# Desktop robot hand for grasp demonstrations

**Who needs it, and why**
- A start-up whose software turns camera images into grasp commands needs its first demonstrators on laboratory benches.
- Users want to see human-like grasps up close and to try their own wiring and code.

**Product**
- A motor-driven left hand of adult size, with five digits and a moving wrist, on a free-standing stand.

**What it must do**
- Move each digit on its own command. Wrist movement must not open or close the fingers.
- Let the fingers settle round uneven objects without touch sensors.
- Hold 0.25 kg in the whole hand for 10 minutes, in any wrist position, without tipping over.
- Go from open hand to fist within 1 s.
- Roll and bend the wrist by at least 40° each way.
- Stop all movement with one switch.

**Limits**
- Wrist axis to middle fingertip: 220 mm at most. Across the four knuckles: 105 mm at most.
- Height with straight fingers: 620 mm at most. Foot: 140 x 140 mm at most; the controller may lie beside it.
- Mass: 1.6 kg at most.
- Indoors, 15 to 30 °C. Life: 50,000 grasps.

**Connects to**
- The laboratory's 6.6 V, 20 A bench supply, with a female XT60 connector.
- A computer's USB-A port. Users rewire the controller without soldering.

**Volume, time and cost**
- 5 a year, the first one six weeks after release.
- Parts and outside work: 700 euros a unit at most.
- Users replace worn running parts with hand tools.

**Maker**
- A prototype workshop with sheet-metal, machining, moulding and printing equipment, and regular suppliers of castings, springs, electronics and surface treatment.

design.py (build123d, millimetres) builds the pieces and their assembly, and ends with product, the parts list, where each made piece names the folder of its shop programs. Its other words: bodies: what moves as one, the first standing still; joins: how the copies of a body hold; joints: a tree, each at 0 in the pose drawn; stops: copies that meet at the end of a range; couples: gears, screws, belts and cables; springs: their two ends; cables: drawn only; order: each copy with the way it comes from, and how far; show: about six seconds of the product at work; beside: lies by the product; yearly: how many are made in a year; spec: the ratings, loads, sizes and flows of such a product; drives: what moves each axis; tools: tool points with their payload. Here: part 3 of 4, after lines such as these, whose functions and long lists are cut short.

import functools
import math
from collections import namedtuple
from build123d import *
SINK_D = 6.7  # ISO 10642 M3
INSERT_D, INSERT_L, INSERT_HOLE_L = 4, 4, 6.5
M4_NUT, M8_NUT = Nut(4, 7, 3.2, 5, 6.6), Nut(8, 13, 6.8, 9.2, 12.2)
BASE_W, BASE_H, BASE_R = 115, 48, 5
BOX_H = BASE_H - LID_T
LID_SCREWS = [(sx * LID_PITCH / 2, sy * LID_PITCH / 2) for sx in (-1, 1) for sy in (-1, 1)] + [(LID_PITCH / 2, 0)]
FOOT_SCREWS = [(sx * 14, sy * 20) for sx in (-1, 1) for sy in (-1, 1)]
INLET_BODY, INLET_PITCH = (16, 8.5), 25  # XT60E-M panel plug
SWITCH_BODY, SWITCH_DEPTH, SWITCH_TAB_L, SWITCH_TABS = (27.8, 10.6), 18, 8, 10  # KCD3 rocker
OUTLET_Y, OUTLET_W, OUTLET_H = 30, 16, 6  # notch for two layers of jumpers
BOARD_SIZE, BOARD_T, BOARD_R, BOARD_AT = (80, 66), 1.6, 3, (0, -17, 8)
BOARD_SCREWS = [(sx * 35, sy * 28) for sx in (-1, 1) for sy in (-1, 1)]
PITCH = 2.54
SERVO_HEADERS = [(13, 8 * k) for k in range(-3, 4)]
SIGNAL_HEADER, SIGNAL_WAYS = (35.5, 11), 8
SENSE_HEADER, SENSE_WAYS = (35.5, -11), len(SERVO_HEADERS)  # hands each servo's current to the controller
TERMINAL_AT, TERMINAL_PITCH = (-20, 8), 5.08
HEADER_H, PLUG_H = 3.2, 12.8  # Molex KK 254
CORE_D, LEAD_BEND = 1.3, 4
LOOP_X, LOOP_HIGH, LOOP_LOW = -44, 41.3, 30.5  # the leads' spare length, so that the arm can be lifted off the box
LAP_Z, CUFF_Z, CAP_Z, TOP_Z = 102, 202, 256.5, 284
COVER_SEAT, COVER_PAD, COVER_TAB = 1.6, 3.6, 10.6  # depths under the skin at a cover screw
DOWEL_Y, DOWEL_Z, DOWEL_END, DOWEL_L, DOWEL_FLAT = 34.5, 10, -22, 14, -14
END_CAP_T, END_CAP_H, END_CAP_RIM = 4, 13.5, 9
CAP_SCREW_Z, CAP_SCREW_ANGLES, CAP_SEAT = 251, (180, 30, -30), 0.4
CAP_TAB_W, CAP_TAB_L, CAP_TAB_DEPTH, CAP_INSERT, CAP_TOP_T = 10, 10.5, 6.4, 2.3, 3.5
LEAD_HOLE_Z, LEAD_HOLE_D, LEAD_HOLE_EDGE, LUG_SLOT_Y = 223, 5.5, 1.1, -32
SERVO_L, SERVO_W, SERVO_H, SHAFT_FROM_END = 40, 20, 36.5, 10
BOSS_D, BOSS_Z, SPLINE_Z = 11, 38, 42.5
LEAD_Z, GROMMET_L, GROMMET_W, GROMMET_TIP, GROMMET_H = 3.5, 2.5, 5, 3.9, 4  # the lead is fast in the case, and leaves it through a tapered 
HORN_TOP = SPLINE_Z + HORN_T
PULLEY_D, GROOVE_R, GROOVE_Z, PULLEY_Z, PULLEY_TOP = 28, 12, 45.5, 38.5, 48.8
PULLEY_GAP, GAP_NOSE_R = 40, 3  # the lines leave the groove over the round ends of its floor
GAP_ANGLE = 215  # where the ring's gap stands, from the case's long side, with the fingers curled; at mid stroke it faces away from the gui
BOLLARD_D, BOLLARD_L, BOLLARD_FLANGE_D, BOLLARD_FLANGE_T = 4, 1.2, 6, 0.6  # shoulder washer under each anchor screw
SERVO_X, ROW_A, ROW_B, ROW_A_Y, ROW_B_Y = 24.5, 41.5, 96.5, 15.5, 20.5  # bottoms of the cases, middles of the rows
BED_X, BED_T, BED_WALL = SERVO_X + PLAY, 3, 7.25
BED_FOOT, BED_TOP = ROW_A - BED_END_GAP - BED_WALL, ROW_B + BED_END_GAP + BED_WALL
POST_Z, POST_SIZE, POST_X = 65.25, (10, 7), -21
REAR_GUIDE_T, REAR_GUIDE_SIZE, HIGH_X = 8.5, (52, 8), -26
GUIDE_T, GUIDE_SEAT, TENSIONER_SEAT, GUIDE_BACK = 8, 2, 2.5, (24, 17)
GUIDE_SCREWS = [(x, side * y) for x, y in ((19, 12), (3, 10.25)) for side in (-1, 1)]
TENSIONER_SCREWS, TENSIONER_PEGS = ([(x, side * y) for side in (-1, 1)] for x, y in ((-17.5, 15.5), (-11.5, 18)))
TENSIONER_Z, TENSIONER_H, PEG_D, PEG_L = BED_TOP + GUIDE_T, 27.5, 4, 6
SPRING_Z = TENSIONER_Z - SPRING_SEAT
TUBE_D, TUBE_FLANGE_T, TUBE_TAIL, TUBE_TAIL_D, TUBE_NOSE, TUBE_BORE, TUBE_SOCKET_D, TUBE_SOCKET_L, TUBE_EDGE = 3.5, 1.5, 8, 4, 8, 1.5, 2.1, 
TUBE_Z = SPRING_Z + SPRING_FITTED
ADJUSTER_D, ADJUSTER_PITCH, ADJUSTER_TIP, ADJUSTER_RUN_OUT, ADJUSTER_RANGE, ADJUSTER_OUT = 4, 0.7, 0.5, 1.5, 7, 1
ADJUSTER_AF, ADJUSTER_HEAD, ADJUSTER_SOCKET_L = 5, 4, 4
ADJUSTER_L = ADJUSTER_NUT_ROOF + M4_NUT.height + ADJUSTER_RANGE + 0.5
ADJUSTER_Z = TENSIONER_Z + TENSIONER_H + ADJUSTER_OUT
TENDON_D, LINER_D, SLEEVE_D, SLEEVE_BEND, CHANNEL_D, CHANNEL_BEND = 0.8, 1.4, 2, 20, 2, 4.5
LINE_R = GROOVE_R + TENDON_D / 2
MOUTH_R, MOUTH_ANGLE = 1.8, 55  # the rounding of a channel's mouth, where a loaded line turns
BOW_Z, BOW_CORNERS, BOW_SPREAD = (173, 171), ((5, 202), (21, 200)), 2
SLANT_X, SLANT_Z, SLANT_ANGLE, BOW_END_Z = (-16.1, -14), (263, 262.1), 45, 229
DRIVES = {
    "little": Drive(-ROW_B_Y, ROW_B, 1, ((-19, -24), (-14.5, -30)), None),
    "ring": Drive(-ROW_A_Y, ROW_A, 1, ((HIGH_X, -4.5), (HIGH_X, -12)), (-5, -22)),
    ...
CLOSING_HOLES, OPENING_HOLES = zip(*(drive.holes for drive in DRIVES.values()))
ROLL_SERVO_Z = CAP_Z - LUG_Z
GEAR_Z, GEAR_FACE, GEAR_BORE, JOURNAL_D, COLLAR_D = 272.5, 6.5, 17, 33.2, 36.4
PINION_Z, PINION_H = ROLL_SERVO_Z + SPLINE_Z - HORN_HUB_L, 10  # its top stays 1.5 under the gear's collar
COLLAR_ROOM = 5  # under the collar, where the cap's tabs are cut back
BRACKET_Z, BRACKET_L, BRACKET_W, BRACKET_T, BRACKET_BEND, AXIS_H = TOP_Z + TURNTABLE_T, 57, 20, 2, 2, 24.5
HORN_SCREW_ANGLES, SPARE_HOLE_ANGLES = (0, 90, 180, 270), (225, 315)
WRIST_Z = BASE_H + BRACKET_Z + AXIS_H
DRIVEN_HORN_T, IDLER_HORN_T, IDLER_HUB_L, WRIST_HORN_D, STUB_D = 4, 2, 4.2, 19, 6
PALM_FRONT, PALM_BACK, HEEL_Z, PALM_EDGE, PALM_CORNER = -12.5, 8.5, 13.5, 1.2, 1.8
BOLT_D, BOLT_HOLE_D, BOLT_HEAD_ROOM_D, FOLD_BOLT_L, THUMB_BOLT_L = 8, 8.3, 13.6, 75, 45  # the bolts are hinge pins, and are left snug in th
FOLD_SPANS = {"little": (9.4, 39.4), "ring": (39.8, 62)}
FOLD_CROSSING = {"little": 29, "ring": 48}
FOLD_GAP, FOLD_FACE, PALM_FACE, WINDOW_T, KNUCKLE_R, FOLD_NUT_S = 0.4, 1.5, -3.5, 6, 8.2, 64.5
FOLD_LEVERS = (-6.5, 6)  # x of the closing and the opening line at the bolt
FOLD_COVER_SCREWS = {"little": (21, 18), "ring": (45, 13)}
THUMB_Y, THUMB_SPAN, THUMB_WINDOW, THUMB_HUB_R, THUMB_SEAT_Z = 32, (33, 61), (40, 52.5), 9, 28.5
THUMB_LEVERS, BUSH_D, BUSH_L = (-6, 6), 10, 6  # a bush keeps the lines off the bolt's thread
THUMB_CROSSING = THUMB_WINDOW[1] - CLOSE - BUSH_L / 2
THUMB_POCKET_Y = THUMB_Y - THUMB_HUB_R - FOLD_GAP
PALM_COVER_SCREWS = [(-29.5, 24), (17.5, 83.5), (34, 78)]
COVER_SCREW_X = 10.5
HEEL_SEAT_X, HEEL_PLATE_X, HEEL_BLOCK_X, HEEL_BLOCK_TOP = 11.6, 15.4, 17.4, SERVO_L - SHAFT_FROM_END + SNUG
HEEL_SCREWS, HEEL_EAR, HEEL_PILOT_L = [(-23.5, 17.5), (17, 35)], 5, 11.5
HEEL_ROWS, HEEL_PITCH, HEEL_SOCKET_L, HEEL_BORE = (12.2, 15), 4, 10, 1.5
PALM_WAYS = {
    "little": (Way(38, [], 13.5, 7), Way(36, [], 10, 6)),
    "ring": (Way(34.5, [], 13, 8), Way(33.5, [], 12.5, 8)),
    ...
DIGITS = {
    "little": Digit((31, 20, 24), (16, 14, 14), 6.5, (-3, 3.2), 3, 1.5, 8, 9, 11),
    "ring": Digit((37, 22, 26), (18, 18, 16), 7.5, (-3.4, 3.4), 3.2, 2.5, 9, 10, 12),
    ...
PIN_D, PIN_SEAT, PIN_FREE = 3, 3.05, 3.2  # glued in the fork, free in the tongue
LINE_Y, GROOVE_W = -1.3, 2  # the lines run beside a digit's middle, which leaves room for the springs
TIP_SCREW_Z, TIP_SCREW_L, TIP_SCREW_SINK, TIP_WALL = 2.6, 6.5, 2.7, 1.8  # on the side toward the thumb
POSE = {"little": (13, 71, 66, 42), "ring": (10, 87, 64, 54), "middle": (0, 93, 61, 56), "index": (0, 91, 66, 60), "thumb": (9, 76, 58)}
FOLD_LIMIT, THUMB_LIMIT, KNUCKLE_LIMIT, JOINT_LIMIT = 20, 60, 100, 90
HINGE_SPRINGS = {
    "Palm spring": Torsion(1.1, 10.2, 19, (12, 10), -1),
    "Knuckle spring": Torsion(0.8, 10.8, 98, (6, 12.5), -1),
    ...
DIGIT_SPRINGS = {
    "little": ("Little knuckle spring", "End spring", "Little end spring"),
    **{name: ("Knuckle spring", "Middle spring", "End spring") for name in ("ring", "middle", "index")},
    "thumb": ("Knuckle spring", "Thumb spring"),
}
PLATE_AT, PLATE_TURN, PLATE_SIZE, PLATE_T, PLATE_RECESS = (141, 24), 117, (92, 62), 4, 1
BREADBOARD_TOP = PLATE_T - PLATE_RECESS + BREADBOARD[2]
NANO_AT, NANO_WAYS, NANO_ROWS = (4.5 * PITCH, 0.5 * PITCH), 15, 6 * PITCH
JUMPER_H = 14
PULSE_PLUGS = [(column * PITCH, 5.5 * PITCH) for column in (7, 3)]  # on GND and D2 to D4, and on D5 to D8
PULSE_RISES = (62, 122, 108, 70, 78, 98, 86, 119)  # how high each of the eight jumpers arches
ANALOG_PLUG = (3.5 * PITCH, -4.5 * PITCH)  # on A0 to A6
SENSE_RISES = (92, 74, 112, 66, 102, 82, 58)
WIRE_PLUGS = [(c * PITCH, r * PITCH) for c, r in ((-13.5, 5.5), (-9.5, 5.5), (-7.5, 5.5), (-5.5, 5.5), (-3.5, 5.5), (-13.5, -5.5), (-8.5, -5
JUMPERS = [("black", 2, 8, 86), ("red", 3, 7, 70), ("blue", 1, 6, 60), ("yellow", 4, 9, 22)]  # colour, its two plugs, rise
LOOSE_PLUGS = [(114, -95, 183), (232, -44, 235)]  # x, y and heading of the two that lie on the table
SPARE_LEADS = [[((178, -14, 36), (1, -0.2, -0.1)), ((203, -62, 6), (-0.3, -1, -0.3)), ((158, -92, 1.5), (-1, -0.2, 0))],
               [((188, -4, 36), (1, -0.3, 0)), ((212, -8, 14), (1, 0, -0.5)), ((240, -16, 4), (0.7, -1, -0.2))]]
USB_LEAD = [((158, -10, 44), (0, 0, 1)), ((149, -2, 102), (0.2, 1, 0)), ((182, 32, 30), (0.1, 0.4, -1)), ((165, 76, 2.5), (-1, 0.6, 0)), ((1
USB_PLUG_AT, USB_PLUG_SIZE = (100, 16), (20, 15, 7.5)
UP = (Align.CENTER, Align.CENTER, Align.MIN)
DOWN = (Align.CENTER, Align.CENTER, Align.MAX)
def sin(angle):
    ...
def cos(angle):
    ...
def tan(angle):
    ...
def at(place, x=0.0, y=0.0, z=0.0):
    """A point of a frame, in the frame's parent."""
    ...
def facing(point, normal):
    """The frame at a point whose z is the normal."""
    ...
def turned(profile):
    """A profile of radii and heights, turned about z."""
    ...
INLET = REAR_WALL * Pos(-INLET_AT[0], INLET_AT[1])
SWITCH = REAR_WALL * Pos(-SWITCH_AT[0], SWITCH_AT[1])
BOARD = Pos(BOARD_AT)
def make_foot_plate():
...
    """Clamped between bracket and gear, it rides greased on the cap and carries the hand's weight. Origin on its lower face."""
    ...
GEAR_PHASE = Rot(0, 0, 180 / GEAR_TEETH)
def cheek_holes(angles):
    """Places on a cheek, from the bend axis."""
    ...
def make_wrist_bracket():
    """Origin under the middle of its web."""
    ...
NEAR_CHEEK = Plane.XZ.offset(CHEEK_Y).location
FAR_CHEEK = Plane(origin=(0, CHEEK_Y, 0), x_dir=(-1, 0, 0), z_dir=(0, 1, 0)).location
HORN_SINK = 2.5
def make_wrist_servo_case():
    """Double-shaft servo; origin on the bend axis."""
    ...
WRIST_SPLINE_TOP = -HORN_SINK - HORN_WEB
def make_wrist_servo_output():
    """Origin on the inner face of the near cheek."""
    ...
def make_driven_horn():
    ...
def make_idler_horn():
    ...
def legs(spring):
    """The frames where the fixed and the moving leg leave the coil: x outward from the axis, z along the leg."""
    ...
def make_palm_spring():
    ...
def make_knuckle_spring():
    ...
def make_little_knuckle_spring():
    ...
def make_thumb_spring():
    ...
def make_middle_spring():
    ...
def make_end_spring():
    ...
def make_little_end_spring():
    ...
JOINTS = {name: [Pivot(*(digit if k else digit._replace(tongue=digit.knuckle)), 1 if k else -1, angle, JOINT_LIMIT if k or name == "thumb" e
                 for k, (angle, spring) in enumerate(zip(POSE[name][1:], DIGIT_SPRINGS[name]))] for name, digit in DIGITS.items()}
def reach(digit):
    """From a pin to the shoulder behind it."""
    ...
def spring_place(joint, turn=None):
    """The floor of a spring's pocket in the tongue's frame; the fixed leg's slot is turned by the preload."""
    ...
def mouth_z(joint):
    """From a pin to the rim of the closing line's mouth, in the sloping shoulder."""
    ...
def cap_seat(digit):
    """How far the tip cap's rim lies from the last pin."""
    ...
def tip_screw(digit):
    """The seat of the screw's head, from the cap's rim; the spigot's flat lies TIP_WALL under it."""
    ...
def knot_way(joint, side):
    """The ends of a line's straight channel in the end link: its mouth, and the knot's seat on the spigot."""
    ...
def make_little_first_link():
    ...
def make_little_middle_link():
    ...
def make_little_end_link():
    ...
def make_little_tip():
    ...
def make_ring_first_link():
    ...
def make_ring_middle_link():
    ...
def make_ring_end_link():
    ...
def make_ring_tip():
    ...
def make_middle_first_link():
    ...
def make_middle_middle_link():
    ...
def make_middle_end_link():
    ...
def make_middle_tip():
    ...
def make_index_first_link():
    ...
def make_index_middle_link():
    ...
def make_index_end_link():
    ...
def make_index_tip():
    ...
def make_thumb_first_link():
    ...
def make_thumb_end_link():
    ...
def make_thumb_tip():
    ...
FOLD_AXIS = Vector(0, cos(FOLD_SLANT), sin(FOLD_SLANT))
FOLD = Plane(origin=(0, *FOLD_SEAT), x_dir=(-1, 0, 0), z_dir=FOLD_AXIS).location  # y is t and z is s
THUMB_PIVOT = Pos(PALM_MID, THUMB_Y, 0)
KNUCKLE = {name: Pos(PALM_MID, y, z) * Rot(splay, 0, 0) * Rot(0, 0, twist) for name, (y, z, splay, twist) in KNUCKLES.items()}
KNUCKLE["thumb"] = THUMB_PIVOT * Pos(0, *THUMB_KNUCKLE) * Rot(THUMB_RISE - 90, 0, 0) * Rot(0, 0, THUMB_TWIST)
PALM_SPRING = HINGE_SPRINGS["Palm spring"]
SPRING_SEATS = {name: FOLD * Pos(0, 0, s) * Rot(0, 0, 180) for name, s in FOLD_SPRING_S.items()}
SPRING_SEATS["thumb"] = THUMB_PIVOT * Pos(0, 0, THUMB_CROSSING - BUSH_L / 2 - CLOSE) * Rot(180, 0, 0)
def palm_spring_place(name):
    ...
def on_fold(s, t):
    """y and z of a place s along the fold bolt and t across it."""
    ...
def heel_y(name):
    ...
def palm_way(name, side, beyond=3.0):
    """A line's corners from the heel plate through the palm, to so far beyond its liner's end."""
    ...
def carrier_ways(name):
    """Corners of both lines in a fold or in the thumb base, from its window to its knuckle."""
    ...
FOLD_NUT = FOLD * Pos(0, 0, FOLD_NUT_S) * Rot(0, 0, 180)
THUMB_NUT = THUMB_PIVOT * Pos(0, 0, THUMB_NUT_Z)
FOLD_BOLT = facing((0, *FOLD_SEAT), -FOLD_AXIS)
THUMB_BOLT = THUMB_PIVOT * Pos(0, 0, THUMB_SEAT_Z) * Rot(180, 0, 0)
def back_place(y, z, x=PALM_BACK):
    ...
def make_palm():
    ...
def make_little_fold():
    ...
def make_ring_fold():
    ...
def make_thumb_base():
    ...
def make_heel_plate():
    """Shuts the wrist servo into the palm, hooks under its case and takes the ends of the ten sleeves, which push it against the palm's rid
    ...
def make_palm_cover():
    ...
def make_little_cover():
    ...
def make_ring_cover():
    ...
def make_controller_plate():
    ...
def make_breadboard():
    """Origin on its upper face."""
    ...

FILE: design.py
def make_controller():
    """Arduino Nano; origin under its pin strips."""
    with BuildPart() as nano:
        with Locations((0, 0, 2.5)):
            Box(43.2, 17.8, 1.6, align=UP)
        with Locations(*[(0, y, 0) for y in pin_row(2, NANO_ROWS)]):
            Box(NANO_WAYS * PITCH, 2.5, 2.5, align=UP)
        with Locations(*[(x, y, 0) for x in pin_row(NANO_WAYS) for y in pin_row(2, NANO_ROWS)]):
            Box(0.7, 0.7, 6, align=DOWN)
        with Locations((18.5, 0, 4.1)):
            Box(9, 7.7, 4, align=UP)
        with Locations((4, 0, 4.1)):
            Box(7, 7, 1.2, rotation=(0, 0, 45), align=UP)
    return nano.part


def make_jumper_plug(ways):
    with BuildPart() as plug:
        Box(ways * PITCH - 0.04, 2.5, JUMPER_H, align=UP)
        with Locations(*[(x, 0, 0) for x in pin_row(ways)]):
            Box(0.7, 0.7, 6, align=DOWN)
    return plug.part


def make_usb_plug():
    """Origin under the root of its shield."""
    with BuildPart() as plug:
        Box(*USB_PLUG_SIZE, align=(Align.MAX, Align.CENTER, Align.MIN))
        with Locations((0, 0, USB_PLUG_SIZE[2] / 2)):
            Box(12, 12, 4.5, align=(Align.MIN, Align.CENTER, Align.CENTER))
    return plug.part


# ================================================================ standard parts

def make_pan_screw(d, length, head_d, head_h, point):
    """ISO 7045, or a tapping screw if it has a point."""
    tip = [(0.1 * d, -length), (d / 2, -length + 0.8 * d)] if point else [(0.38 * d, -length), (d / 2, -length + 0.12 * d)]
    with BuildPart() as screw:
        add(turned([(0, -length), *tip, (d / 2, 0), (head_d / 2, 0), (head_d / 2, head_h / 2), (0.3 * head_d, head_h), (0, head_h)]))
        with Locations((0, 0, head_h)):
            for turn in (0, 90):
                Box(0.5 * head_d, 0.12 * head_d, 0.55 * head_h, rotation=(0, 0, turn), align=DOWN, mode=Mode.SUBTRACT)
    return screw.part


def make_socket_screw(d, length, head_d, key):
    """ISO 4762."""
    with BuildPart() as screw:
        add(turned([(0, -length), (0.42 * d, -length), (d / 2, -length + 0.08 * d), (d / 2, 0), (head_d / 2, 0), (head_d / 2, 0.9 * d), (head_d / 2 - 0.09 * d, d), (0, d)]))
        with BuildSketch(Plane.XY.offset(d)):
            RegularPolygon(key / 2, 6, major_radius=False)
        extrude(amount=-0.55 * d, mode=Mode.SUBTRACT)
    return screw.part


def make_countersunk_screw(length):
    """ISO 10642 M3."""
    with BuildPart() as screw:
        add(turned([(0, -length), (1.2, -length), (1.5, -length + 0.3), (1.5, 1.5 - SINK_D / 2), (SINK_D / 2, 0), (0, 0)]))
        with BuildSketch():
            RegularPolygon(1, 6, major_radius=False)
        extrude(amount=-1.3, mode=Mode.SUBTRACT)
    return screw.part


def make_nut(size):
    """ISO 10511."""
    r, collar, crown = size.d / 2, size.collar / 2, size.height / 10
    with BuildPart() as nut:
        with BuildSketch():
            RegularPolygon(size.flats / 2, 6, major_radius=False)
            Circle(r, mode=Mode.SUBTRACT)
        extrude(amount=size.hexagon)
        add(turned([(r, size.hexagon), (collar, size.hexagon), (collar, size.height - crown), (collar - crown, size.height), (r, size.height)]))
    return nut.part


def make_bush():
    with BuildPart() as bush:
        Cylinder(BUSH_D / 2, BUSH_L)
        Hole(BOLT_D / 2 + 0.05)
    return bush.part


def make_insert():
    with BuildPart() as insert:
        Cylinder(INSERT_D / 2, INSERT_L, align=DOWN)
        Cylinder(1.5, INSERT_L, align=DOWN, mode=Mode.SUBTRACT)
    return insert.part


def make_pin(length):
    with BuildPart() as pin:
        Cylinder(PIN_D / 2, length, align=UP)
        chamfer(pin.edges().filter_by(GeomType.CIRCLE), 0.3)
    return pin.part


# ================================================================ where everything stands

ARM = Pos(0, 0, BASE_H)
HAND = Pos(0, 0, WRIST_Z)
PLATE = Pos(*PLATE_AT) * Rot(0, 0, PLATE_TURN)
STRIPS = PLATE * Pos(0, 0, BREADBOARD_TOP)
ROLL_SHAFT = ARM * ROLL_SERVO


def carrier(name):
    """The frame of what carries a digit's knuckle: the palm, a fold or the thumb base."""
    angle = POSE[name][0]
    if name in FOLD_SPANS:
        return HAND * FOLD * Rot(0, 0, -angle) * FOLD.inverse()
    return HAND * THUMB_PIVOT * Rot(0, 0, angle) * THUMB_PIVOT.inverse() if name == "thumb" else HAND


def links(name):
    """The frames of a digit's links, from the knuckle out."""
    place, places = carrier(name) * KNUCKLE[name], []
    for angle, length in zip(POSE[name][1:], DIGITS[name].lengths):
        places.append(place * Rot(0, -angle, 0))
        place = places[-1] * Pos(0, 0, length)
    return places


LINKS = {name: links(name) for name in DIGITS}


def tip_place(name):
    return LINKS[name][-1] * Pos(0, 0, cap_seat(DIGITS[name]))


def tongue_place(name, k):
    """The frame of the tongue at one of a digit's pins."""
    return LINKS[name][k] if k else carrier(name) * KNUCKLE[name]


def link_bodies(name):
    """What carries a digit, then its links."""
    first = f"{name} fold" if name in FOLD_SPANS else "thumb base" if name == "thumb" else "hand"
    return [first] + [f"{name} {link} link" for link in (("first", "end") if name == "thumb" else ("first", "middle", "end"))]


# Every hinge spring by its digit and pin (None on a bolt): its name, its place, and the bodies that hold its fixed and its moving leg
Fitted = namedtuple("Fitted", "name place bodies")
FITTED = {(name, None): Fitted("Palm spring", HAND * palm_spring_place(name), ("hand", link_bodies(name)[0])) for name in SPRING_SEATS}
FITTED |= {(name, k): Fitted(DIGIT_SPRINGS[name][k], tongue_place(name, k) * spring_place(joint), link_bodies(name)[k:k + 2][::-joint.way])
           for name, joints in JOINTS.items() for k, joint in enumerate(joints)}


def spring_places(name):
    return [fitted.place for fitted in FITTED.values() if fitted.name == name]


def spring_copy(digit, k=None):
    name = FITTED[digit, k].name
    return f"{name}-{[key for key, fitted in FITTED.items() if fitted.name == name].index((digit, k)) + 1}"


PINS = [(name, k, width) for name, digit in DIGITS.items() for k, width in enumerate(digit.widths)]


def pin_places(length):
    return [LINKS[name][k] * Pos(0, width / 2, 0) * Rot(90, 0, 0) for name, k, width in PINS if width == length]


def pin_copy(name, k):
    width = DIGITS[name].widths[k]
    return f"Pin {width}-{[pin[:2] for pin in PINS if pin[2] == width].index((name, k)) + 1}"


# ================================================================ lines, sleeves and leads

def rounded_way(corners, radius):
    """Points and directions along straight runs between corners (body, point), joined by arcs."""
    way = [(*corners[0], (corners[1][1] - corners[0][1]).normalized())]
    for (_, a), (body, b), (_, c) in zip(corners, corners[1:], corners[2:]):
        before, after = (b - a).normalized(), (c - b).normalized()
        half = before.get_angle(after) / 2
        run = radius * tan(half)
        if half < 3:
            way.append((body, b, (before + after).normalized()))
            continue
        way.append((body, b - before * run, before))
        if half > 25:
            way.append((body, b + (after - before).normalized() * radius * (1 / cos(half) - 1), (before + after).normalized()))
        way.append((body, b + after * run, after))
    return way + [(*corners[-1], (corners[-1][1] - corners[-2][1]).normalized())]


def on(body, place, *points):
    return [(body, at(place, *point)) for point in points]


def aimed(body, place, point, direction):
    return body, at(place, *point), (at(place, *direction) - place.position).normalized()


def cable(d, finish, way):
    return {"d": d, "finish": finish, "through": [[body, [round(v, 2) for v in point], [round(v, 3) for v in direction]] for body, point, direction in way]}


def guide_point(name, side):
    """The first hole that a line meets after its pulley."""
    drive = DRIVES[name]
    return Vector(HIGH_X, drive.rear[side], POST_Z - REAR_GUIDE_SIZE[1] / 2) if drive.rear else Vector(*drive.holes[side], BED_TOP)


def pulley_way(name, side):
    """From the anchor through the ring's gap and round the groove, then through the guides."""
    drive, r, turn = DRIVES[name], LINE_R + 0.1, (-1, 1)[side]
    place, hole = ARM * pulley_place(drive), guide_point(name, side)
    off = hole - servo_place(drive).position
    leaves = (90, 270)[side] + math.degrees(math.atan2(off.Y, off.Z) + turn * math.asin(r / math.hypot(off.Y, off.Z))) - GAP_ANGLE
    stays_wound = range(PULLEY_GAP // 2, max(int(abs(leaves)) - (0 if side else -pulley_range(name)[0]) - 15, PULLEY_GAP // 2) + 1, 15)
    spiral = [(-70 * turn, 7.4, 0.4), (-25 * turn, 8.4, 0.5), (4 * turn, 11.2, 0.6)] + [(a * turn, r + 0.2, 0.1) for a in stays_wound]
    way = [aimed(f"{name} pulley", place, (k * cos(a), k * sin(a), GROOVE_Z), (out * cos(a) - turn * sin(a), out * sin(a) + turn * cos(a), 0)) for a, k, out in spiral]
    corners = [("frame", at(place, r * cos(leaves), r * sin(leaves), GROOVE_Z))]
    if drive.rear:
        corners += on("frame", ARM, hole, hole + Vector(0, 0, REAR_GUIDE_SIZE[1]))
    corners += on("frame", ARM, (*drive.holes[side], BED_TOP), (*drive.holes[side], TENSIONER_Z + 3))
    return way + rounded_way(corners, 4)


def sleeve_way(name, side):
    """From the tensioner round a bow and past the roll servo, aslant through the hollow gear and behind the wrist servo to the heel plate."""
    (x, y), (bow_x, bow_z), beside, behind = DRIVES[name].holes[side], BOW_CORNERS[side], SLANT_X[side], HEEL_ROWS[side]
    lane, socket = heel_y(name) * (SLEEVE_D + 0.1) / HEEL_PITCH, (ADJUSTER_Z + ADJUSTER_HEAD - ADJUSTER_SOCKET_L, TUBE_Z + TUBE_FLANGE_T + TUBE_NOSE - TUBE_SOCKET_L)[side]
    corners = on("frame", ARM, (x, y, socket), (x, y, BOW_Z[side]), (bow_x, BOW_SPREAD * lane, bow_z), (beside, lane, BOW_END_Z), (beside, lane, SLANT_Z[side]),
                 (behind, lane, SLANT_Z[side] + (behind - beside) / tan(SLANT_ANGLE)))
    corners += on("hand", HAND, (behind, heel_y(name), HEEL_Z - 4), (behind, heel_y(name), HEEL_Z + HEEL_SOCKET_L))
    body = lambda z: "frame" if z < GEAR_Z else "wrist" if z < BRACKET_Z + 2 * BRACKET_T else "hand"
    return [(body(point.Z - BASE_H), point, direction) for _, point, direction in rounded_way(corners, SLEEVE_BEND)]


def liner_way(name, side):
    """The sleeve's liner runs on alone, from the heel plate through the palm."""
    corners = [(HEEL_ROWS[side], heel_y(name), HEEL_Z + HEEL_SOCKET_L), *palm_way(name, side, 0)[1:]]
    return rounded_way(on("hand", HAND, *corners), PALM_WAYS[name][side].bend)


def hand_way(name, side):
    """From the heel plate through the palm and round each pin to the knot."""
    bodies, x, way = link_bodies(name), DIGITS[name].levers[side], liner_way(name, side)[1:]
    if bodies[0] != "hand":
        start = on("hand", HAND, palm_way(name, side)[-1])
        way += rounded_way(start + on(bodies[0], carrier(name), *carrier_ways(name)[side][1:]), CHANNEL_BEND)[:-1]
    for k, (place, joint) in enumerate(zip(LINKS[name], JOINTS[name])):
        straight, mouth = place * Rot(0, joint.angle, 0), (mouth_z(joint), reach(joint) + 0.6)[side]
        if k or bodies[0] != "hand":
            way.append(aimed(bodies[k], straight, (x, LINE_Y, -mouth), (0, 0, 1)))
        if side:  # round the hub's lobe
            on_tongue = (joint.hub + 0.1, LINE_Y, -joint.way * joint.lobe)
            on_fork = (joint.hub + 0.1 + joint.lobe * sin(joint.angle), LINE_Y, -joint.way * joint.lobe * cos(joint.angle))
            before, after = (on_fork, on_tongue) if k else (on_tongue, on_fork)
            way += [aimed(bodies[k], straight, before, (0, 0, 1)), aimed(bodies[k + 1], place, after, (0, 0, 1))]
        way.append(aimed(bodies[k + 1], place, (x, LINE_Y, mouth), (0, 0, 1)))
    return way + rounded_way(on(bodies[-1], LINKS[name][-1], *knot_way(JOINTS[name][-1], side)), CHANNEL_BEND)[1:]


def core(corners, shift):
    """One core of a flat lead, so far beside the middle one; the cores fan out at the plug."""
    runs = [b - a for (_, a), (_, b) in zip(corners, corners[1:])]
    across = [Vector(-run.Z, 0, run.X).normalized() for run in runs]
    pairs = zip(across[:1] + across, across + across[-1:])
    spread = [shift] * (len(corners) - 1) + [shift * PITCH / CORE_D]
    return [(body, point + (a + b) * (aside / (1 + a.dot(b)))) for (body, point), (a, b), aside in zip(corners, pairs, spread)]

def to_plug(number, x, y):
    """Corners of a servo lead from the end cap, round its service loop and down to its plug."""
    plug = at(BOARD, *SERVO_HEADERS[number], BOARD_T + HEADER_H + PLUG_H) + Vector(0, -0.4, 0)
    return on("frame", Pos(), (x, y, LOOP_HIGH), (LOOP_X, 1.4 * y, LOOP_HIGH), (LOOP_X, 1.4 * y, LOOP_LOW), (plug.X, plug.Y, plug.Z + 9), plug)


def behind_bed(y, lane):
    """Corners of a lead behind the bed, and through the slot in its foot."""
    return on("frame", ARM, (31.5, y, 33), (30.5, lane, 24), (20, lane, 19))


def finger_lead(name, shift):
    drive, number = DRIVES[name], {"little": 2, "ring": 0, "middle": 4, "index": 6, "thumb": 5}[name]
    place = ARM * servo_place(drive)
    corners = on("frame", place, (-SHAFT_FROM_END, 0, LEAD_Z))
    if drive.row == ROW_A:
        lane = math.copysign(9, drive.y)
        corners += on("frame", place, (-SHAFT_FROM_END - 8.5, 0, LEAD_Z)) + on("frame", ARM, (20, lane, 5.5)) + to_plug(number, 20, lane)
    else:
        lane, y = {"little": (-3, -13), "middle": (1.5, 8), "thumb": (3, 13)}[name]
        corners += on("frame", place, (-SHAFT_FROM_END - 5.6, 0, LEAD_Z), (-SHAFT_FROM_END - 5.6, 0, -7.6))
        corners += on("frame", ARM, (31.5, y, 106 if name == "middle" else 56)) + behind_bed(y, lane) + to_plug(number, 20, lane)
    return rounded_way(core(corners, shift), LEAD_BEND)


def roll_lead(shift):
    corners = on("frame", ROLL_SHAFT, (-SHAFT_FROM_END, 0, LEAD_Z), (-SHAFT_FROM_END - 1.8, -3, -1)) + on("frame", ARM, (9, -24, 216), (17, -10, 195), (31.5, -7, 135))
    return rounded_way(core(corners + behind_bed(-7, 0) + to_plug(3, 20, 0), shift), LEAD_BEND)


def wrist_lead(shift):
    """It loops outside the cuff, and slides out of a bow inside when the wrist rolls and bends at once."""
    loop = [("hand", (SERVO_W / 2, -14, 303 - shift / 2), (1, -0.1, -0.5)), ("hand", (21 + shift / 2, -17, 296 + shift), (1, -0.3, -0.7)), ("frame", (26.5 + shift, -23, 278), (-0.15, -0.4, -1)),
            ("frame", (16.5 + shift, -37, 252), (-0.5, -0.45, -1)), ("frame", (3.5 + shift, -43, 230), (-0.5, 0, -0.9))]
    way = [aimed(body, ARM, point, direction) for body, point, direction in loop]
    through_cuff = on("frame", ARM, (shift, -37.5, LEAD_HOLE_Z), (shift, -22, LEAD_HOLE_Z))
    inside = on("frame", ARM, (-13, -19, 204), (9, -18, 185), (31.5, -10, 133)) + behind_bed(-10, -1.5) + to_plug(1, 20, -1.5)
    return way + rounded_way(through_cuff + core(inside, shift), LEAD_BEND)


def supply_wires():
    plus, minus = (at(INLET, u, 0, -13.5) for u in pin_row(2, 7.2))
    out, feed = (at(SWITCH, u, 0, -SWITCH_DEPTH - SWITCH_TAB_L) for u in pin_row(2, SWITCH_TABS))
    ground, live = (at(BOARD, TERMINAL_AT[0] + u, TERMINAL_AT[1] + 1, BOARD_T + 5) for u in pin_row(2, TERMINAL_PITCH))
    runs = [("red", [plus, (plus.X, 22, plus.Z), (feed.X, 22, feed.Z), feed]),
            ("red", [out, (out.X, 17.5, out.Z), (live.X, 14, live.Z), live]),
            ("black", [minus, (minus.X, 34, minus.Z), (ground.X, 12, ground.Z), ground])]
    return [cable(3, f"{colour} plastic", rounded_way(on("frame", Pos(), *run), 9.3)) for colour, run in runs]


def jumpers(ends, header, colours, rises, notch):
    """From plugs on the breadboard, over an arch and through the notch at this height, to a header of the power board."""
    wires = []
    for colour, (x, y), v, high in zip(colours, ends, pin_row(len(ends)), rises):
        top, plug = at(STRIPS, x, y, JUMPER_H), at(BOARD, header[0] + 0.4, header[1] + v, BOARD_T + HEADER_H + PLUG_H)
        lane = OUTLET_Y + 0.65 * v
        inside = rounded_way(on("frame", Pos(), (BASE_W / 2 + 3, lane, notch), (44, lane, notch), (plug.X, plug.Y, notch - 3), plug), LEAD_BEND)
        wires.append(cable(CORE_D, f"{colour} plastic", [("frame", top, Vector(0, 0, 1)), ("frame", Vector((top.X + BASE_W / 2 + 28) / 2, top.Y + 2, high), Vector(-1, 0, 0)),
                                                         ("frame", Vector(BASE_W / 2 + 17, lane, (high + 3 * notch) / 4), Vector(-0.5, 0, -0.866)), *inside]))
    return wires


def signal_wires():
    """Ground and seven pulse lines in the notch's lower layer, seven current signals in the upper one."""
    pulses, senses = [(x - u, y) for x, y in PULSE_PLUGS for u in pin_row(4)], [(ANALOG_PLUG[0] + u, ANALOG_PLUG[1]) for u in pin_row(SENSE_WAYS)]
    low, high = (BOX_H - OUTLET_H / 2 + layer for layer in pin_row(2, 2 * CORE_D))
    return (jumpers(pulses, SIGNAL_HEADER, ("black", "yellow", "green", "white", "red", "blue", "yellow", "black"), PULSE_RISES, low)
            + jumpers(senses, SENSE_HEADER, ("black", "green", "black", "blue", "yellow", "black", "red"), SENSE_RISES, high))


def bench_wires():
    """The idle jumpers on the breadboard, the two spare leads and the USB lead."""
    tops = [at(STRIPS, x, y, JUMPER_H) for x, y in WIRE_PLUGS]
    up, down, wires = Vector(0, 0, 1), Vector(0, 0, -1), []
    for colour, a, b, high in JUMPERS:
        wires.append(cable(1.5, f"{colour} plastic", [("frame", tops[a], up), ("frame", (tops[a] + tops[b]) / 2 + up * high, (tops[b] - tops[a]).normalized()), ("frame", tops[b], down)]))
    for top, place, between in zip((tops[0], tops[5]), LOOSE_PLACES, SPARE_LEADS):
        way = [("frame", top, up), *[aimed("frame", Pos(), point, direction) for point, direction in between], aimed("frame", place, (0, 0, JUMPER_H), (0, 0, -1))]
        wires.append(cable(1.5, "black plastic", way))
    usb = [aimed("frame", NANO, (23, 0, 6.1), (1, 0, 0)), *[aimed("frame", Pos(), point, direction) for point, direction in USB_LEAD], aimed("frame", USB_PLUG, (-USB_PLUG_SIZE[0], 0, USB_PLUG_SIZE[2] / 2), (1, 0, 0))]
    return wires + [cable(4, "blue plastic", usb)]


NANO = STRIPS * Pos(*NANO_AT) * Rot(0, 0, 180)
LOOSE_PLACES = [Pos(x, y, 1.25) * Rot(0, 0, heading - 90) * Rot(90, 0, 0) for x, y, heading in LOOSE_PLUGS]
USB_PLUG = Pos(*USB_PLUG_AT) * Rot(0, 0, PLATE_TURN - 180)
PINION = ROLL_SHAFT * Pos(0, 0, PINION_Z - ROLL_SERVO_Z)
PULLEYS = [ARM * pulley_place(drive) for drive in DRIVES.values()]
SERVO_SOCKETS = [BOARD * Pos(x, y, BOARD_T) for x, y in SERVO_HEADERS]
SIGNAL_SOCKET, SENSE_SOCKET = (BOARD * Pos(*header, BOARD_T) * Rot(0, 0, 90) for header in (SIGNAL_HEADER, SENSE_HEADER))

if __name__ == "__main__":
    servo_case, servo_output, horn, pulley_ring = make_servo_case(), make_servo_output(), make_horn(), make_pulley_ring()
    spring, sleeve_tube, anchor_bush, insert, nut = make_spring(), make_sleeve_tube(), make_anchor_bush(), make_insert(), make_nut(M8_NUT)
    adjuster, adjuster_nut, small_screw = make_sleeve_adjuster(), make_nut(M4_NUT), make_pan_screw(2.2, TIP_SCREW_L, 4.2, 1.8, True)
    palm_spring, knuckle_spring, middle_spring, end_spring = make_palm_spring(), make_knuckle_spring(), make_middle_spring(), make_end_spring()
    servo_header, servo_plug, pulse_plug, wire_plug = make_header(3), make_plug(3), make_jumper_plug(4), make_jumper_plug(1)
    pins = {length: make_pin(length) for length in (14, 16, 18, 20, 22)}
    sunk_screw = make_countersunk_screw(8)
    screw, guide_screw, long_screw = (make_pan_screw(2.9, length, 5.5, 2.4, True) for length in (9.5, 13, 16))
    anchor_screw, horn_screw = make_pan_screw(2.2, 9.5, 4.2, 1.8, True), make_pan_screw(2, 5, 4, 1.6, False)
    short_m3, m3 = (make_pan_screw(3, length, 5.6, 2.4, False) for length in (6, 8))
    assembly = Compound(children=[
        Location() * make_foot_plate(),  # Foot plate-1
        Location() * make_base_box(),  # Base box-1
        ARM * make_base_lid(),  # Base lid-1
        *[Pos(x, y, BOX_H) * insert for x, y in LID_SCREWS],  # Insert
        *[ARM * Pos(x, y) * insert for x, y in FOOT_SCREWS],  # Insert
        *[ARM * place * Pos(0, 0, -BED_T) * insert for place in BED_SCREW_PLACES],  # Insert
        *[ARM * place * Pos(0, 0, -COVER_PAD) * insert for place in COVER_SCREWS],  # Insert
        *[BOARD * Pos(x, y) * insert for x, y in BOARD_SCREWS],  # Insert
        *[ARM * place * Pos(0, 0, CAP_SEAT - CAP_INSERT) * insert for place in CAP_SCREWS],  # Insert
        *[ARM * Pos(x, y) * sunk_screw for x, y in LID_SCREWS],  # Lid screw
        INLET * make_inlet(),  # Power inlet-1
        *[INLET * Pos(u, 0, 2.5) * screw for u in pin_row(2, INLET_PITCH)],  # Inlet screw
        SWITCH * make_switch(),  # Stop switch-1
        BOARD * make_power_board(),  # Power board-1
        *[BOARD * Pos(x, y, BOARD_T) * short_m3 for x, y in BOARD_SCREWS],  # Board screw
        BOARD * Pos(*TERMINAL_AT, BOARD_T) * make_terminal(),  # Terminal-1
        *[place * servo_header for place in SERVO_SOCKETS],  # Servo header
        *[place * Pos(0, 0, HEADER_H) * servo_plug for place in SERVO_SOCKETS],  # Servo plug
        SIGNAL_SOCKET * make_header(SIGNAL_WAYS),  # Signal header-1
        SIGNAL_SOCKET * Pos(0, 0, HEADER_H) * make_plug(SIGNAL_WAYS),  # Signal plug-1
        SENSE_SOCKET * make_header(SENSE_WAYS),  # Sense header-1
        SENSE_SOCKET * Pos(0, 0, HEADER_H) * make_plug(SENSE_WAYS),  # Sense plug-1
        ARM * make_end_cap(),  # End cap-1
        *[ARM * Pos(x, y, END_CAP_T) * sunk_screw for x, y in FOOT_SCREWS],  # Sunk screw
        *[ARM * place * Pos(0, 0, -DOWEL_L) * pins[DOWEL_L] for place in DOWELS],  # Cover dowel
        ARM * make_lower_shell(),  # Lower shell-1
        *[ARM * place * screw for place in SHELL_SCREWS],  # Shell screw
        ARM * make_upper_shell(),  # Upper shell-1
        ARM * make_lower_cover(),  # Lower cover-1
        ARM * make_upper_cover(),  # Upper cover-1
        *[ARM * place * Pos(0, 0, -COVER_SEAT) * short_m3 for place in COVER_SCREWS],  # Cover screw
        ARM * make_servo_bed(),  # Servo bed-1
        *[ARM * place * sunk_screw for place in BED_SCREW_PLACES],  # Sunk screw
        *[ARM * servo_place(drive) * servo_case for drive in DRIVES.values()],  # Finger servo
        *[place * servo_output for place in PULLEYS],  # Finger servo output
        *[ARM * place * screw for place in LUG_SCREWS],  # Lug screw
        *[place * horn for place in PULLEYS],  # Horn
        *[place * pulley_ring for place in PULLEYS],  # Pulley ring
        *[place * Pos(0, 0, HORN_TOP) * m3 for place in PULLEYS],  # Spline screw
        *[place * Pos(x, y, HORN_TOP) * anchor_bush for place in PULLEYS for x, y in ANCHORS],  # Anchor bush
        *[place * Pos(x, y, HORN_TOP + BOLLARD_L + BOLLARD_FLANGE_T) * anchor_screw for place in PULLEYS for x, y in ANCHORS],  # Anchor screw
        ARM * make_rear_guide(),  # Rear guide-1
        ARM * POST_SCREW * long_screw,  # Post screw-1
        ARM * make_front_guide(),  # Front guide-1
        *[ARM * Pos(x, y, TENSIONER_Z - GUIDE_SEAT) * guide_screw for x, y in GUIDE_SCREWS],  # Guide screw
        *[ARM * Pos(x, y, SPRING_Z) * spring for x, y in OPENING_HOLES],  # Spring
        *[ARM * Pos(x, y, TUBE_Z) * sleeve_tube for x, y in OPENING_HOLES],  # Sleeve tube
        *[ARM * place * adjuster_nut for place in ADJUSTER_NUTS],  # Adjuster nut
        *[ARM * Pos(x, y, ADJUSTER_Z) * adjuster for x, y in CLOSING_HOLES],  # Sleeve adjuster
        ARM * make_tensioner(),  # Tensioner-1
        *[ARM * facing((x, y, BED_TOP + TENSIONER_SEAT), (0, 0, -1)) * guide_screw for x, y in TENSIONER_SCREWS],  # Tensioner screw
        ARM * make_cuff(),  # Cuff-1
        ROLL_SHAFT * servo_case,  # Roll servo-1
        ROLL_SHAFT * servo_output,  # Roll servo output-1
        *[ARM * place * screw for place in ROLL_LUG_SCREWS],  # Lug screw
        PINION * make_roll_pinion(),  # Roll pinion-1
        PINION * Pos(0, 0, PINION_H) * make_countersunk_screw(12),  # Pinion screw-1
        ARM * make_wrist_cap(),  # Wrist cap-1
        *[ARM * place * short_m3 for place in CAP_SCREWS],  # Cap screw
        ARM * Pos(0, 0, GEAR_Z) * GEAR_PHASE * make_roll_gear(),  # Roll gear-1
        ARM * Pos(0, 0, TOP_Z) * make_turntable(),  # Turntable-1
        ARM * Pos(0, 0, BRACKET_Z) * make_wrist_bracket(),  # Wrist bracket-1
        *[ARM * Pos(x, y, BRACKET_Z + BRACKET_T) * m3 for x, y in BRACKET_SCREWS],  # Bracket screw
        HAND * make_wrist_servo_case(),  # Wrist servo-1
        HAND * NEAR_CHEEK * make_wrist_servo_output(),  # Wrist servo output-1
        HAND * NEAR_CHEEK * make_driven_horn(),  # Driven horn-1
        HAND * FAR_CHEEK * make_idler_horn(),  # Idler horn-1
        *[HAND * cheek * Pos(0, 0, -HORN_SINK) * short_m3 for cheek in (NEAR_CHEEK, FAR_CHEEK)],  # Hub screw
        *[HAND * cheek * Pos(x, y, BRACKET_T) * horn_screw for cheek in (NEAR_CHEEK, FAR_CHEEK) for x, y in cheek_holes(HORN_SCREW_ANGLES)],  # Horn screw
        HAND * make_palm(),  # Palm-1
        HAND * make_heel_plate(),  # Heel plate-1
        *[HAND * back_place(y, z, HEEL_SEAT_X) * guide_screw for y, z in HEEL_SCREWS],  # Heel screw
        HAND * FOLD_BOLT * make_socket_screw(BOLT_D, FOLD_BOLT_L, 13, 6),  # Fold bolt-1
        HAND * THUMB_BOLT * make_socket_screw(BOLT_D, THUMB_BOLT_L, 13, 6),  # Thumb bolt-1
        *[HAND * place * nut for place in (FOLD_NUT, THUMB_NUT)],  # Nut
        carrier("little") * make_little_fold(),  # Little fold-1
        carrier("ring") * make_ring_fold(),  # Ring fold-1
        carrier("thumb") * make_thumb_base(),  # Thumb base-1
        HAND * THUMB_PIVOT * Pos(0, 0, THUMB_CROSSING) * make_bush(),  # Line bush-1
        HAND * make_palm_cover(),  # Palm cover-1
        carrier("little") * make_little_cover(),  # Little cover-1
        carrier("ring") * make_ring_cover(),  # Ring cover-1
        *[HAND * back_place(y, z, COVER_SCREW_X) * screw for y, z in PALM_COVER_SCREWS],  # Back screw
        *[carrier(name) * back_place(*on_fold(*spot), COVER_SCREW_X) * screw for name, spot in FOLD_COVER_SCREWS.items()],  # Back screw
        LINKS["little"][0] * make_little_first_link(),  # Little first link-1
        LINKS["little"][1] * make_little_middle_link(),  # Little middle link-1
        LINKS["little"][2] * make_little_end_link(),  # Little end link-1
        tip_place("little") * make_little_tip(),  # Little tip-1
        LINKS["ring"][0] * make_ring_first_link(),  # Ring first link-1
        LINKS["ring"][1] * make_ring_middle_link(),  # Ring middle link-1
        LINKS["ring"][2] * make_ring_end_link(),  # Ring end link-1
        tip_place("ring") * make_ring_tip(),  # Ring tip-1
        LINKS["middle"][0] * make_middle_first_link(),  # Middle first link-1
        LINKS["middle"][1] * make_middle_middle_link(),  # Middle middle link-1
        LINKS["middle"][2] * make_middle_end_link(),  # Middle end link-1
        tip_place("middle") * make_middle_tip(),  # Middle tip-1
        LINKS["index"][0] * make_index_first_link(),  # Index first link-1
        LINKS["index"][1] * make_index_middle_link(),  # Index middle link-1
        LINKS["index"][2] * make_index_end_link(),  # Index end link-1
        tip_place("index") * make_index_tip(),  # Index tip-1
        LINKS["thumb"][0] * make_thumb_first_link(),  # Thumb first link-1
        LINKS["thumb"][1] * make_thumb_end_link(),  # Thumb end link-1
        tip_place("thumb") * make_thumb_tip(),  # Thumb tip-1
        *[tip_place(name) * tip_screw(digit) * small_screw for name, digit in DIGITS.items()],  # Tip screw
        *[place * palm_spring for place in spring_places("Palm spring")],  # Palm spring
        *[place * knuckle_spring for place in spring_places("Knuckle spring")],  # Knuckle spring
        *[place * middle_spring for place in spring_places("Middle spring")],  # Middle spring
        *[place * end_spring for place in spring_places("End spring")],  # End spring
        FITTED["little", 0].place * make_little_knuckle_spring(),  # Little knuckle spring-1
        FITTED["little", 2].place * make_little_end_spring(),  # Little end spring-1
        FITTED["thumb", 1].place * make_thumb_spring(),  # Thumb spring-1
        *[place * pins[14] for place in pin_places(14)],  # Pin 14
        *[place * pins[16] for place in pin_places(16)],  # Pin 16
        *[place * pins[18] for place in pin_places(18)],  # Pin 18
        *[place * pins[20] for place in pin_places(20)],  # Pin 20
        *[place * pins[22] for place in pin_places(22)],  # Pin 22
        PLATE * make_controller_plate(),  # Controller plate-1
        STRIPS * make_breadboard(),  # Breadboard-1
        NANO * make_controller(),  # Controller-1
        *[STRIPS * Pos(x, y) * pulse_plug for x, y in PULSE_PLUGS],  # Pulse plug
        STRIPS * Pos(*ANALOG_PLUG) * make_jumper_plug(SENSE_WAYS),  # Analog plug-1
        *[STRIPS * Pos(x, y) * wire_plug for x, y in WIRE_PLUGS],  # Wire plug
        *[place * wire_plug for place in LOOSE_PLACES],  # Wire plug
        USB_PLUG * make_usb_plug(),  # USB plug-1
    ])


# ================================================================ the product

def copies(name, first, last=None):
    return [f"{name}-{k}" for k in range(first, (last or first) + 1)]


def copy_of(body):
    return "Palm-1" if body == "hand" else f"{body.capitalize()}-1"


def put(names, direction=None, travel=30):
    step = {"put": [names] if isinstance(names, str) else names}
    return step if direction is None else {**step, "from": [round(v, 4) for v in direction], "travel": travel}


def axis_of(place, x=0, y=0, z=1):
    return at(place, x, y, z) - place.position


def hinge(name, parent, child, point, axis, limits=None):
    joint = {"name": name, "type": "hinge", "on": parent, "moves": child, "at": list(point), "axis": list(axis)}
    return {**joint, "range": limits} if limits else joint


def thread(d, pitch, start, end):
    return {"male": False, "d": d, "pitch": pitch, "from": list(start), "to": list(end)}


Hinge = namedtuple("Hinge", "name parent child point axis angle limit mouth lever")


def digit_joints(name):
    """The hinges that a digit's lines cross; the closing line spans each between two mouths."""
    bodies, angle, rows = link_bodies(name), POSE[name][0], []
    if name in FOLD_SPANS:
        rows.append(Hinge(bodies[0], "hand", bodies[0], at(HAND * FOLD, 0, 0, FOLD_CROSSING[name]), -FOLD_AXIS, angle, FOLD_LIMIT, WINDOW_T, -FOLD_LEVERS[0]))
    if name == "thumb":
        rows.append(Hinge(bodies[0], "hand", bodies[0], at(HAND * THUMB_PIVOT, 0, 0, THUMB_CROSSING), Vector(0, 0, 1), angle, THUMB_LIMIT, (THUMB_Y - THUMB_POCKET_Y + WINDOW_T) / 2, -THUMB_LEVERS[0]))
    words = ("knuckle", "end joint") if name == "thumb" else ("knuckle", "middle joint", "end joint")
    for k, (word, place, joint) in enumerate(zip(words, LINKS[name], JOINTS[name])):
        rows.append(Hinge(f"{name} {word}", bodies[k], bodies[k + 1], place.position, axis_of(place, 0, -1, 0), joint.angle, joint.limit, mouth_z(joint), -joint.levers[0]))
    return rows


def line_drawn(joint, angle):
    """The closing line that a hinge bent so far gives up; the line lies on the rounding of both mouths."""
    along, across = joint.mouth + MOUTH_R * sin(MOUTH_ANGLE), joint.lever + CHANNEL_D / 2 + MOUTH_R
    return 2 * along * (1 - cos(angle / 2)) + 2 * across * sin(angle / 2) - (MOUTH_R + TENDON_D / 2) * math.radians(angle)


@functools.cache
def pulley_range(name):
    """The turn that pays out the closing line for a flat hand, and the turn that curls the digit as far as it goes."""
    joints = digit_joints(name)
    turn = round(math.degrees(sum(line_drawn(j, j.angle) for j in joints) / LINE_R))
    return [-turn, math.floor(turn * min(j.limit / j.angle - 1 for j in joints))]


def spring_in(name, k):
    """A spring drops sideways into its tongue."""
    place = tongue_place(name, k)
    return {"put": [spring_copy(name, k)], "path": [list(axis_of(place, 0, 5, 0)), list(axis_of(place, 0, 0, -25 * JOINTS[name][k].way))]}


def palm_spring_in(name):
    return put(spring_copy(name), axis_of(FITTED[name, None].place * legs(PALM_SPRING)[0], 0, 0, -1), 30)


def digit_steps(name):
    """A digit is pinned together on the bench from its end link back; each fork slides on over a spring's moving leg. Both lines are threaded and knotted,
    the tip is screwed on, and the digit goes onto its knuckle."""
    bodies, side = link_bodies(name), 1 if name in ("index", "thumb") else -1
    steps = [put(copy_of(bodies[-1]))]
    for k in range(len(LINKS[name]) - 1, 0, -1):
        steps += [spring_in(name, k), put(copy_of(bodies[k]), axis_of(LINKS[name][k - 1], 0, 0, -1), 22), put(pin_copy(name, k), axis_of(LINKS[name][k], 0, side, 0), 24)]
    steps += [put(f"{name.capitalize()} tip-1", axis_of(LINKS[name][-1]), 10), put(f"Tip screw-{NUMBER[name]}", axis_of(LINKS[name][-1], 0, 1, 0), 12)]
    return [{"group": name, "steps": steps}, put(f"@{name}", axis_of(LINKS[name][0]), 22), put(pin_copy(name, 0), axis_of(LINKS[name][0], 0, side, 0), 24)]


def sprung(key):
    """A hinge spring, from the tip of one leg to the tip of the other."""
    name, place, bodies = FITTED[key]
    spring = HINGE_SPRINGS[name]
    fixed, moving = ([body, list(at(place * leg, 0, 0, length))] for body, leg, length in zip(bodies, legs(spring), spring.legs))
    return {"copy": spring_copy(*key), "from": fixed, "to": moving}


def screws_in(name, first, places, travel=20):
    return [put(f"{name}-{first + k}", axis_of(place), travel) for k, place in enumerate(places)]


WHITE, DARK, BLACK = "#f1eee0 plastic", "blackened steel", "black plastic"
PRINTED = ["Base box", "Base lid", "End cap", "Lower shell", "Upper shell", "Lower cover", "Upper cover", "Servo bed", "Pulley ring", "Rear guide", "Front guide", "Tensioner", "Cuff",
           "Wrist cap", "Turntable", "Palm", "Heel plate", "Little fold", "Ring fold", "Thumb base", "Palm cover", "Little cover", "Ring cover", "Controller plate",
           *[body.capitalize() for name in DIGITS for body in link_bodies(name)[1:] + [f"{name} tip"]]]
FINGER_SERVO = "standard hobby servo 40 x 20, metal gears, 4.8 to 7.4 V, 1.37 N m, 2.5 A, 25T spline"
ROLL_SERVO_NAME = "hobby servo MG996R, 4.8 to 7.2 V, 0.98 N m, 2.5 A, 25T spline"
WRIST_SERVO = "double-shaft hobby servo 40 x 20 x 40.5, 4.8 to 7.4 V, 1.47 N m, 2.5 A, 25T spline"
SPLINE_THREAD = [thread(3, 0.5, (0, 0, SPLINE_Z), (0, 0, SPLINE_Z - 7))]
DRIVEN_THREADS, IDLER_THREADS = ([thread(2, 0.4, (x, y, 0), (x, y, -t)) for x, y in cheek_holes(HORN_SCREW_ANGLES)] for t in (DRIVEN_HORN_T, IDLER_HORN_T))
ABOVE, BELOW, PALM_WAY, BACK_WAY = (0, 0, 1), (0, 0, -1), (-1, 0, 0), (1, 0, 0)
ANCHOR_PIECES = ("Anchor bush", "Anchor screw")
NUMBER = {name: k + 1 for k, name in enumerate(DRIVES)}
OPEN = {f"{name} drive": pulley_range(name)[0] for name in DRIVES}
CURLED = {joint: 0 for joint in OPEN}

HAND_STEPS = [
    put("Palm-1"), put(copies("Nut", 1, 2), BACK_WAY, 22), *[palm_spring_in(name) for name in SPRING_SEATS],
    *[put(copy_of(f"{name} fold"), axis_of(carrier(name) * FOLD, 0, 1, 0), 30) for name in ("ring", "little")], put("Fold bolt-1", -FOLD_AXIS, 80),
    {"group": "thumb base", "steps": [put("Thumb base-1"), put("Line bush-1", axis_of(carrier("thumb"), 0, -1, 0), 16)]},
    put("@thumb base", axis_of(carrier("thumb"), 0, 1, 0), 25), put("Thumb bolt-1", BELOW, 65),
    *[spring_in(name, 0) for name in DIGITS],
    *[step for name in ("middle", "index", "ring", "little", "thumb") for step in digit_steps(name)],
    {"group": "wrist servo", "steps": [put(["Wrist servo-1", "Wrist servo output-1"]), put("Driven horn-1", (0, -1, 0), 8), put("Idler horn-1", (0, 1, 0), 8),
                                       put("Hub screw-1", (0, -1, 0), 12), put("Hub screw-2", (0, 1, 0), 12)]},
    put("@wrist servo", BACK_WAY, 25), put("Heel plate-1", BACK_WAY, 10), put(copies("Heel screw", 1, 2), BACK_WAY, 20),
]
# The arm is built on the lid. Each servo is centred before its horn or pinion goes on; screws in metal get threadlocker.
ARM_STEPS = [
    put("Base lid-1"), put(copies("Insert", 6, 9), ABOVE, 8),
    {"group": "foot", "steps": [put("End cap-1"), put(copies("Cover dowel", 1, 2), PALM_WAY, 25)]},
    put("@foot", ABOVE, 10), put(copies("Sunk screw", 1, 4), ABOVE, 20),
    {"group": "shell", "steps": [put("Lower shell-1"), put(copies("Insert", 10, 11), PALM_WAY, 50), *screws_in("Insert", 12, COVER_SCREWS, 10), put("Upper shell-1", ABOVE, 15)]},
    put("@shell", BACK_WAY, 70), *screws_in("Shell screw", 1, SHELL_SCREWS, 12),

    {"group": "tensioner", "steps": [put("Tensioner-1"), *[put(f"Adjuster nut-{k}", axis_of(place, 1, 0, 0), 16) for k, place in enumerate(ADJUSTER_NUTS, 1)],
                                     put(copies("Sleeve adjuster", 1, 5), ABOVE, 18), put(copies("Sleeve tube", 1, 5), BELOW, 35), put(copies("Spring", 1, 5), BELOW, 22),
                                     put("Front guide-1", BELOW, 12), put(copies("Tensioner screw", 1, 2), BELOW, 20)]},
    {"group": "bed", "steps": [put("Servo bed-1"), put("@tensioner", ABOVE, 12), put(copies("Guide screw", 1, 4), ABOVE, 45)]},
    put("@bed", PALM_WAY, 70), put(copies("Sunk screw", 5, 6), PALM_WAY, 70),
    *[put([f"Finger servo-{k}", f"Finger servo output-{k}"], PALM_WAY, 70) for k in NUMBER.values()],
    put(copies("Lug screw", 1, 20), PALM_WAY, 45),
    *[step for name, k in NUMBER.items() for step in (
        {"group": f"{name} pulley", "steps": [put(f"Pulley ring-{k}"), put(f"Horn-{k}", PALM_WAY, 12), *[put(copies(piece, 2 * k - 1, 2 * k), PALM_WAY, 15) for piece in ANCHOR_PIECES]]},
        put(f"@{name} pulley", PALM_WAY, 30), put(f"Spline screw-{k}", PALM_WAY, 30))],
    put("Rear guide-1", PALM_WAY, 25), put("Post screw-1", PALM_WAY, 25),
    put("Cuff-1", PALM_WAY, 40), put(["Roll servo-1", "Roll servo output-1"], ABOVE, 35), put(copies("Lug screw", 21, 22), ABOVE, 20),
    put("Roll pinion-1", ABOVE, 10), put("Pinion screw-1", ABOVE, 16),
    {"group": "roll", "steps": [put("Wrist cap-1"), *screws_in("Insert", 18, CAP_SCREWS, 8), {"put": ["Roll gear-1"], "path": [[0, 0, 1 - COLLAR_ROOM], [0.8, 0, 0], [0, 0, -45]]},
                                put("Turntable-1", ABOVE, 10), put("Wrist bracket-1", ABOVE, 10), put(copies("Bracket screw", 1, 4), ABOVE, 45)]},
    put("@roll", ABOVE, 40), *screws_in("Cap screw", 1, CAP_SCREWS, 10),
    {"group": "hand", "steps": HAND_STEPS},
    put("@hand", ABOVE, 30), put(copies("Horn screw", 1, 4), (0, -1, 0), 8), put(copies("Horn screw", 5, 8), (0, 1, 0), 8),
    # Here the lines are threaded through palm, sleeves and tensioner. With straight fingers, the servos at their open end and the adjusters screwed in, each is tied round its anchor:
    # the opening line with its tube 1.5 off its seat, the closing line just slack, which its adjuster then takes up. Cables have no step of their own
    put("Palm cover-1", BACK_WAY, 15), put(copies("Back screw", 1, 3), BACK_WAY, 20),
    *[put(copy, axis_of(carrier(name), 1, 0, 0), 20) for name, k in (("little", 4), ("ring", 5)) for copy in (f"{name.capitalize()} cover-1", f"Back screw-{k}")],
    {"group": "cover", "steps": [put("Lower cover-1"), put("Upper cover-1", ABOVE, 15)]},
    put("@cover", PALM_WAY, 60), *screws_in("Cover screw", 1, COVER_SCREWS, 10),
]

product = {
    "name": "Printed five-finger robot hand on a stand",
    "yearly": 5,
    "pieces": {
        **{name: {"folder": name.lower().replace(" ", "_"), "material": "PLA", "finish": WHITE} for name in PRINTED},
        "Roll pinion": {"folder": "roll_pinion", "material": "brass C360", "finish": "brass"},
        "Roll gear": {"folder": "roll_gear", "material": "aluminium 6061-T6", "finish": "aluminium"},
        "Wrist bracket": {"folder": "wrist_bracket", "material": "aluminium 5052-H32", "finish": "aluminium"},
        "Sleeve tube": {"folder": "sleeve_tube", "material": "brass C360", "finish": "brass"},
        "Sleeve adjuster": {"folder": "sleeve_adjuster", "material": "brass C360", "finish": "brass",
                            "threads": [{**thread(ADJUSTER_D, ADJUSTER_PITCH, (0, 0, -ADJUSTER_RUN_OUT), (0, 0, -ADJUSTER_L)), "male": True}]},
        "Spring": {"folder": "spring", "material": "stainless steel 304", "finish": "stainless steel"},
        **{name: {"folder": name.lower().replace(" ", "_"), "material": "spring steel", "finish": "steel"} for name in HINGE_SPRINGS},
        "Foot plate": {"folder": "foot_plate", "material": "stainless steel 304", "finish": "stainless steel"},
        "Power board": {"folder": "power_board", "material": "FR4", "finish": "green plastic"},
        "Finger servo": {"bought": FINGER_SERVO, "finish": BLACK, "material": "PA6", "grams": 64.3},
        "Finger servo output": {"bought": FINGER_SERVO, "finish": "brass", "material": "steel", "grams": 1.7, "threads": SPLINE_THREAD},
        "Roll servo": {"bought": ROLL_SERVO_NAME, "finish": BLACK, "material": "PA6", "grams": 53.2},
        "Roll servo output": {"bought": ROLL_SERVO_NAME, "finish": "brass", "material": "brass", "grams": 1.8, "threads": SPLINE_THREAD},
        "Wrist servo": {"bought": WRIST_SERVO, "finish": BLACK, "material": "PA6", "grams": 58.8,
                        "threads": [thread(3, 0.5, at(FAR_CHEEK, 0, 0, -HORN_SINK), at(FAR_CHEEK, 0, 0, -HORN_SINK - 7.5))]},
        "Wrist servo output": {"bought": WRIST_SERVO, "finish": "brass", "material": "steel", "grams": 1.2, "threads": [thread(3, 0.5, (0, 0, WRIST_SPLINE_TOP), (0, 0, WRIST_SPLINE_TOP - 7))]},
        "Horn": {"bought": "servo disc horn 20 mm, 25T spline", "finish": BLACK, "material": "PA6", "grams": 1},
        "Anchor bush": {"bought": "nylon shoulder washer M2, barrel 4 x 1.2, flange 6", "finish": "white plastic", "material": "PA6", "grams": 0.02},
        "Driven horn": {"bought": "servo disc horn 19 mm, 25T spline, four M2 holes", "finish": "black paint", "material": "aluminium", "grams": 2.7, "threads": DRIVEN_THREADS},
        "Idler horn": {"bought": "servo idler horn 19 mm, four M2 holes", "finish": BLACK, "material": "acetal (POM)", "grams": 0.8, "threads": IDLER_THREADS},
        "Power inlet": {"bought": "XT60E-M panel plug 30 A", "finish": "yellow plastic", "material": "PA6", "grams": 6},
        "Stop switch": {"bought": "rocker switch KCD3, snap-in, 20 A", "finish": "red plastic", "material": "PA6", "grams": 9},
        "Terminal": {"bought": "screw terminal 2-way 5.08 mm 24 A", "finish": "green plastic", "material": "PA6", "grams": 4},
        "Servo header": {"bought": "keyed header KK 254, 3-way, 4 A", "finish": "white plastic", "material": "PA6", "grams": 0.4},
        "Servo plug": {"bought": "keyed plug KK 254, 3-way, 4 A", "finish": BLACK, "material": "PA6", "grams": 0.5},
        "Signal header": {"bought": "keyed header KK 254, 8-way, 4 A", "finish": "white plastic", "material": "PA6", "grams": 1},
        "Signal plug": {"bought": "keyed plug KK 254, 8-way, 4 A", "finish": BLACK, "material": "PA6", "grams": 1.3},
        "Sense header": {"bought": "keyed header KK 254, 7-way, 4 A", "finish": "white plastic", "material": "PA6", "grams": 0.9},
        "Sense plug": {"bought": "keyed plug KK 254, 7-way, 4 A", "finish": BLACK, "material": "PA6", "grams": 1.1},
        "Breadboard": {"bought": "solderless breadboard, half size, self-adhesive", "finish": "white plastic", "material": "ABS", "grams": 38},
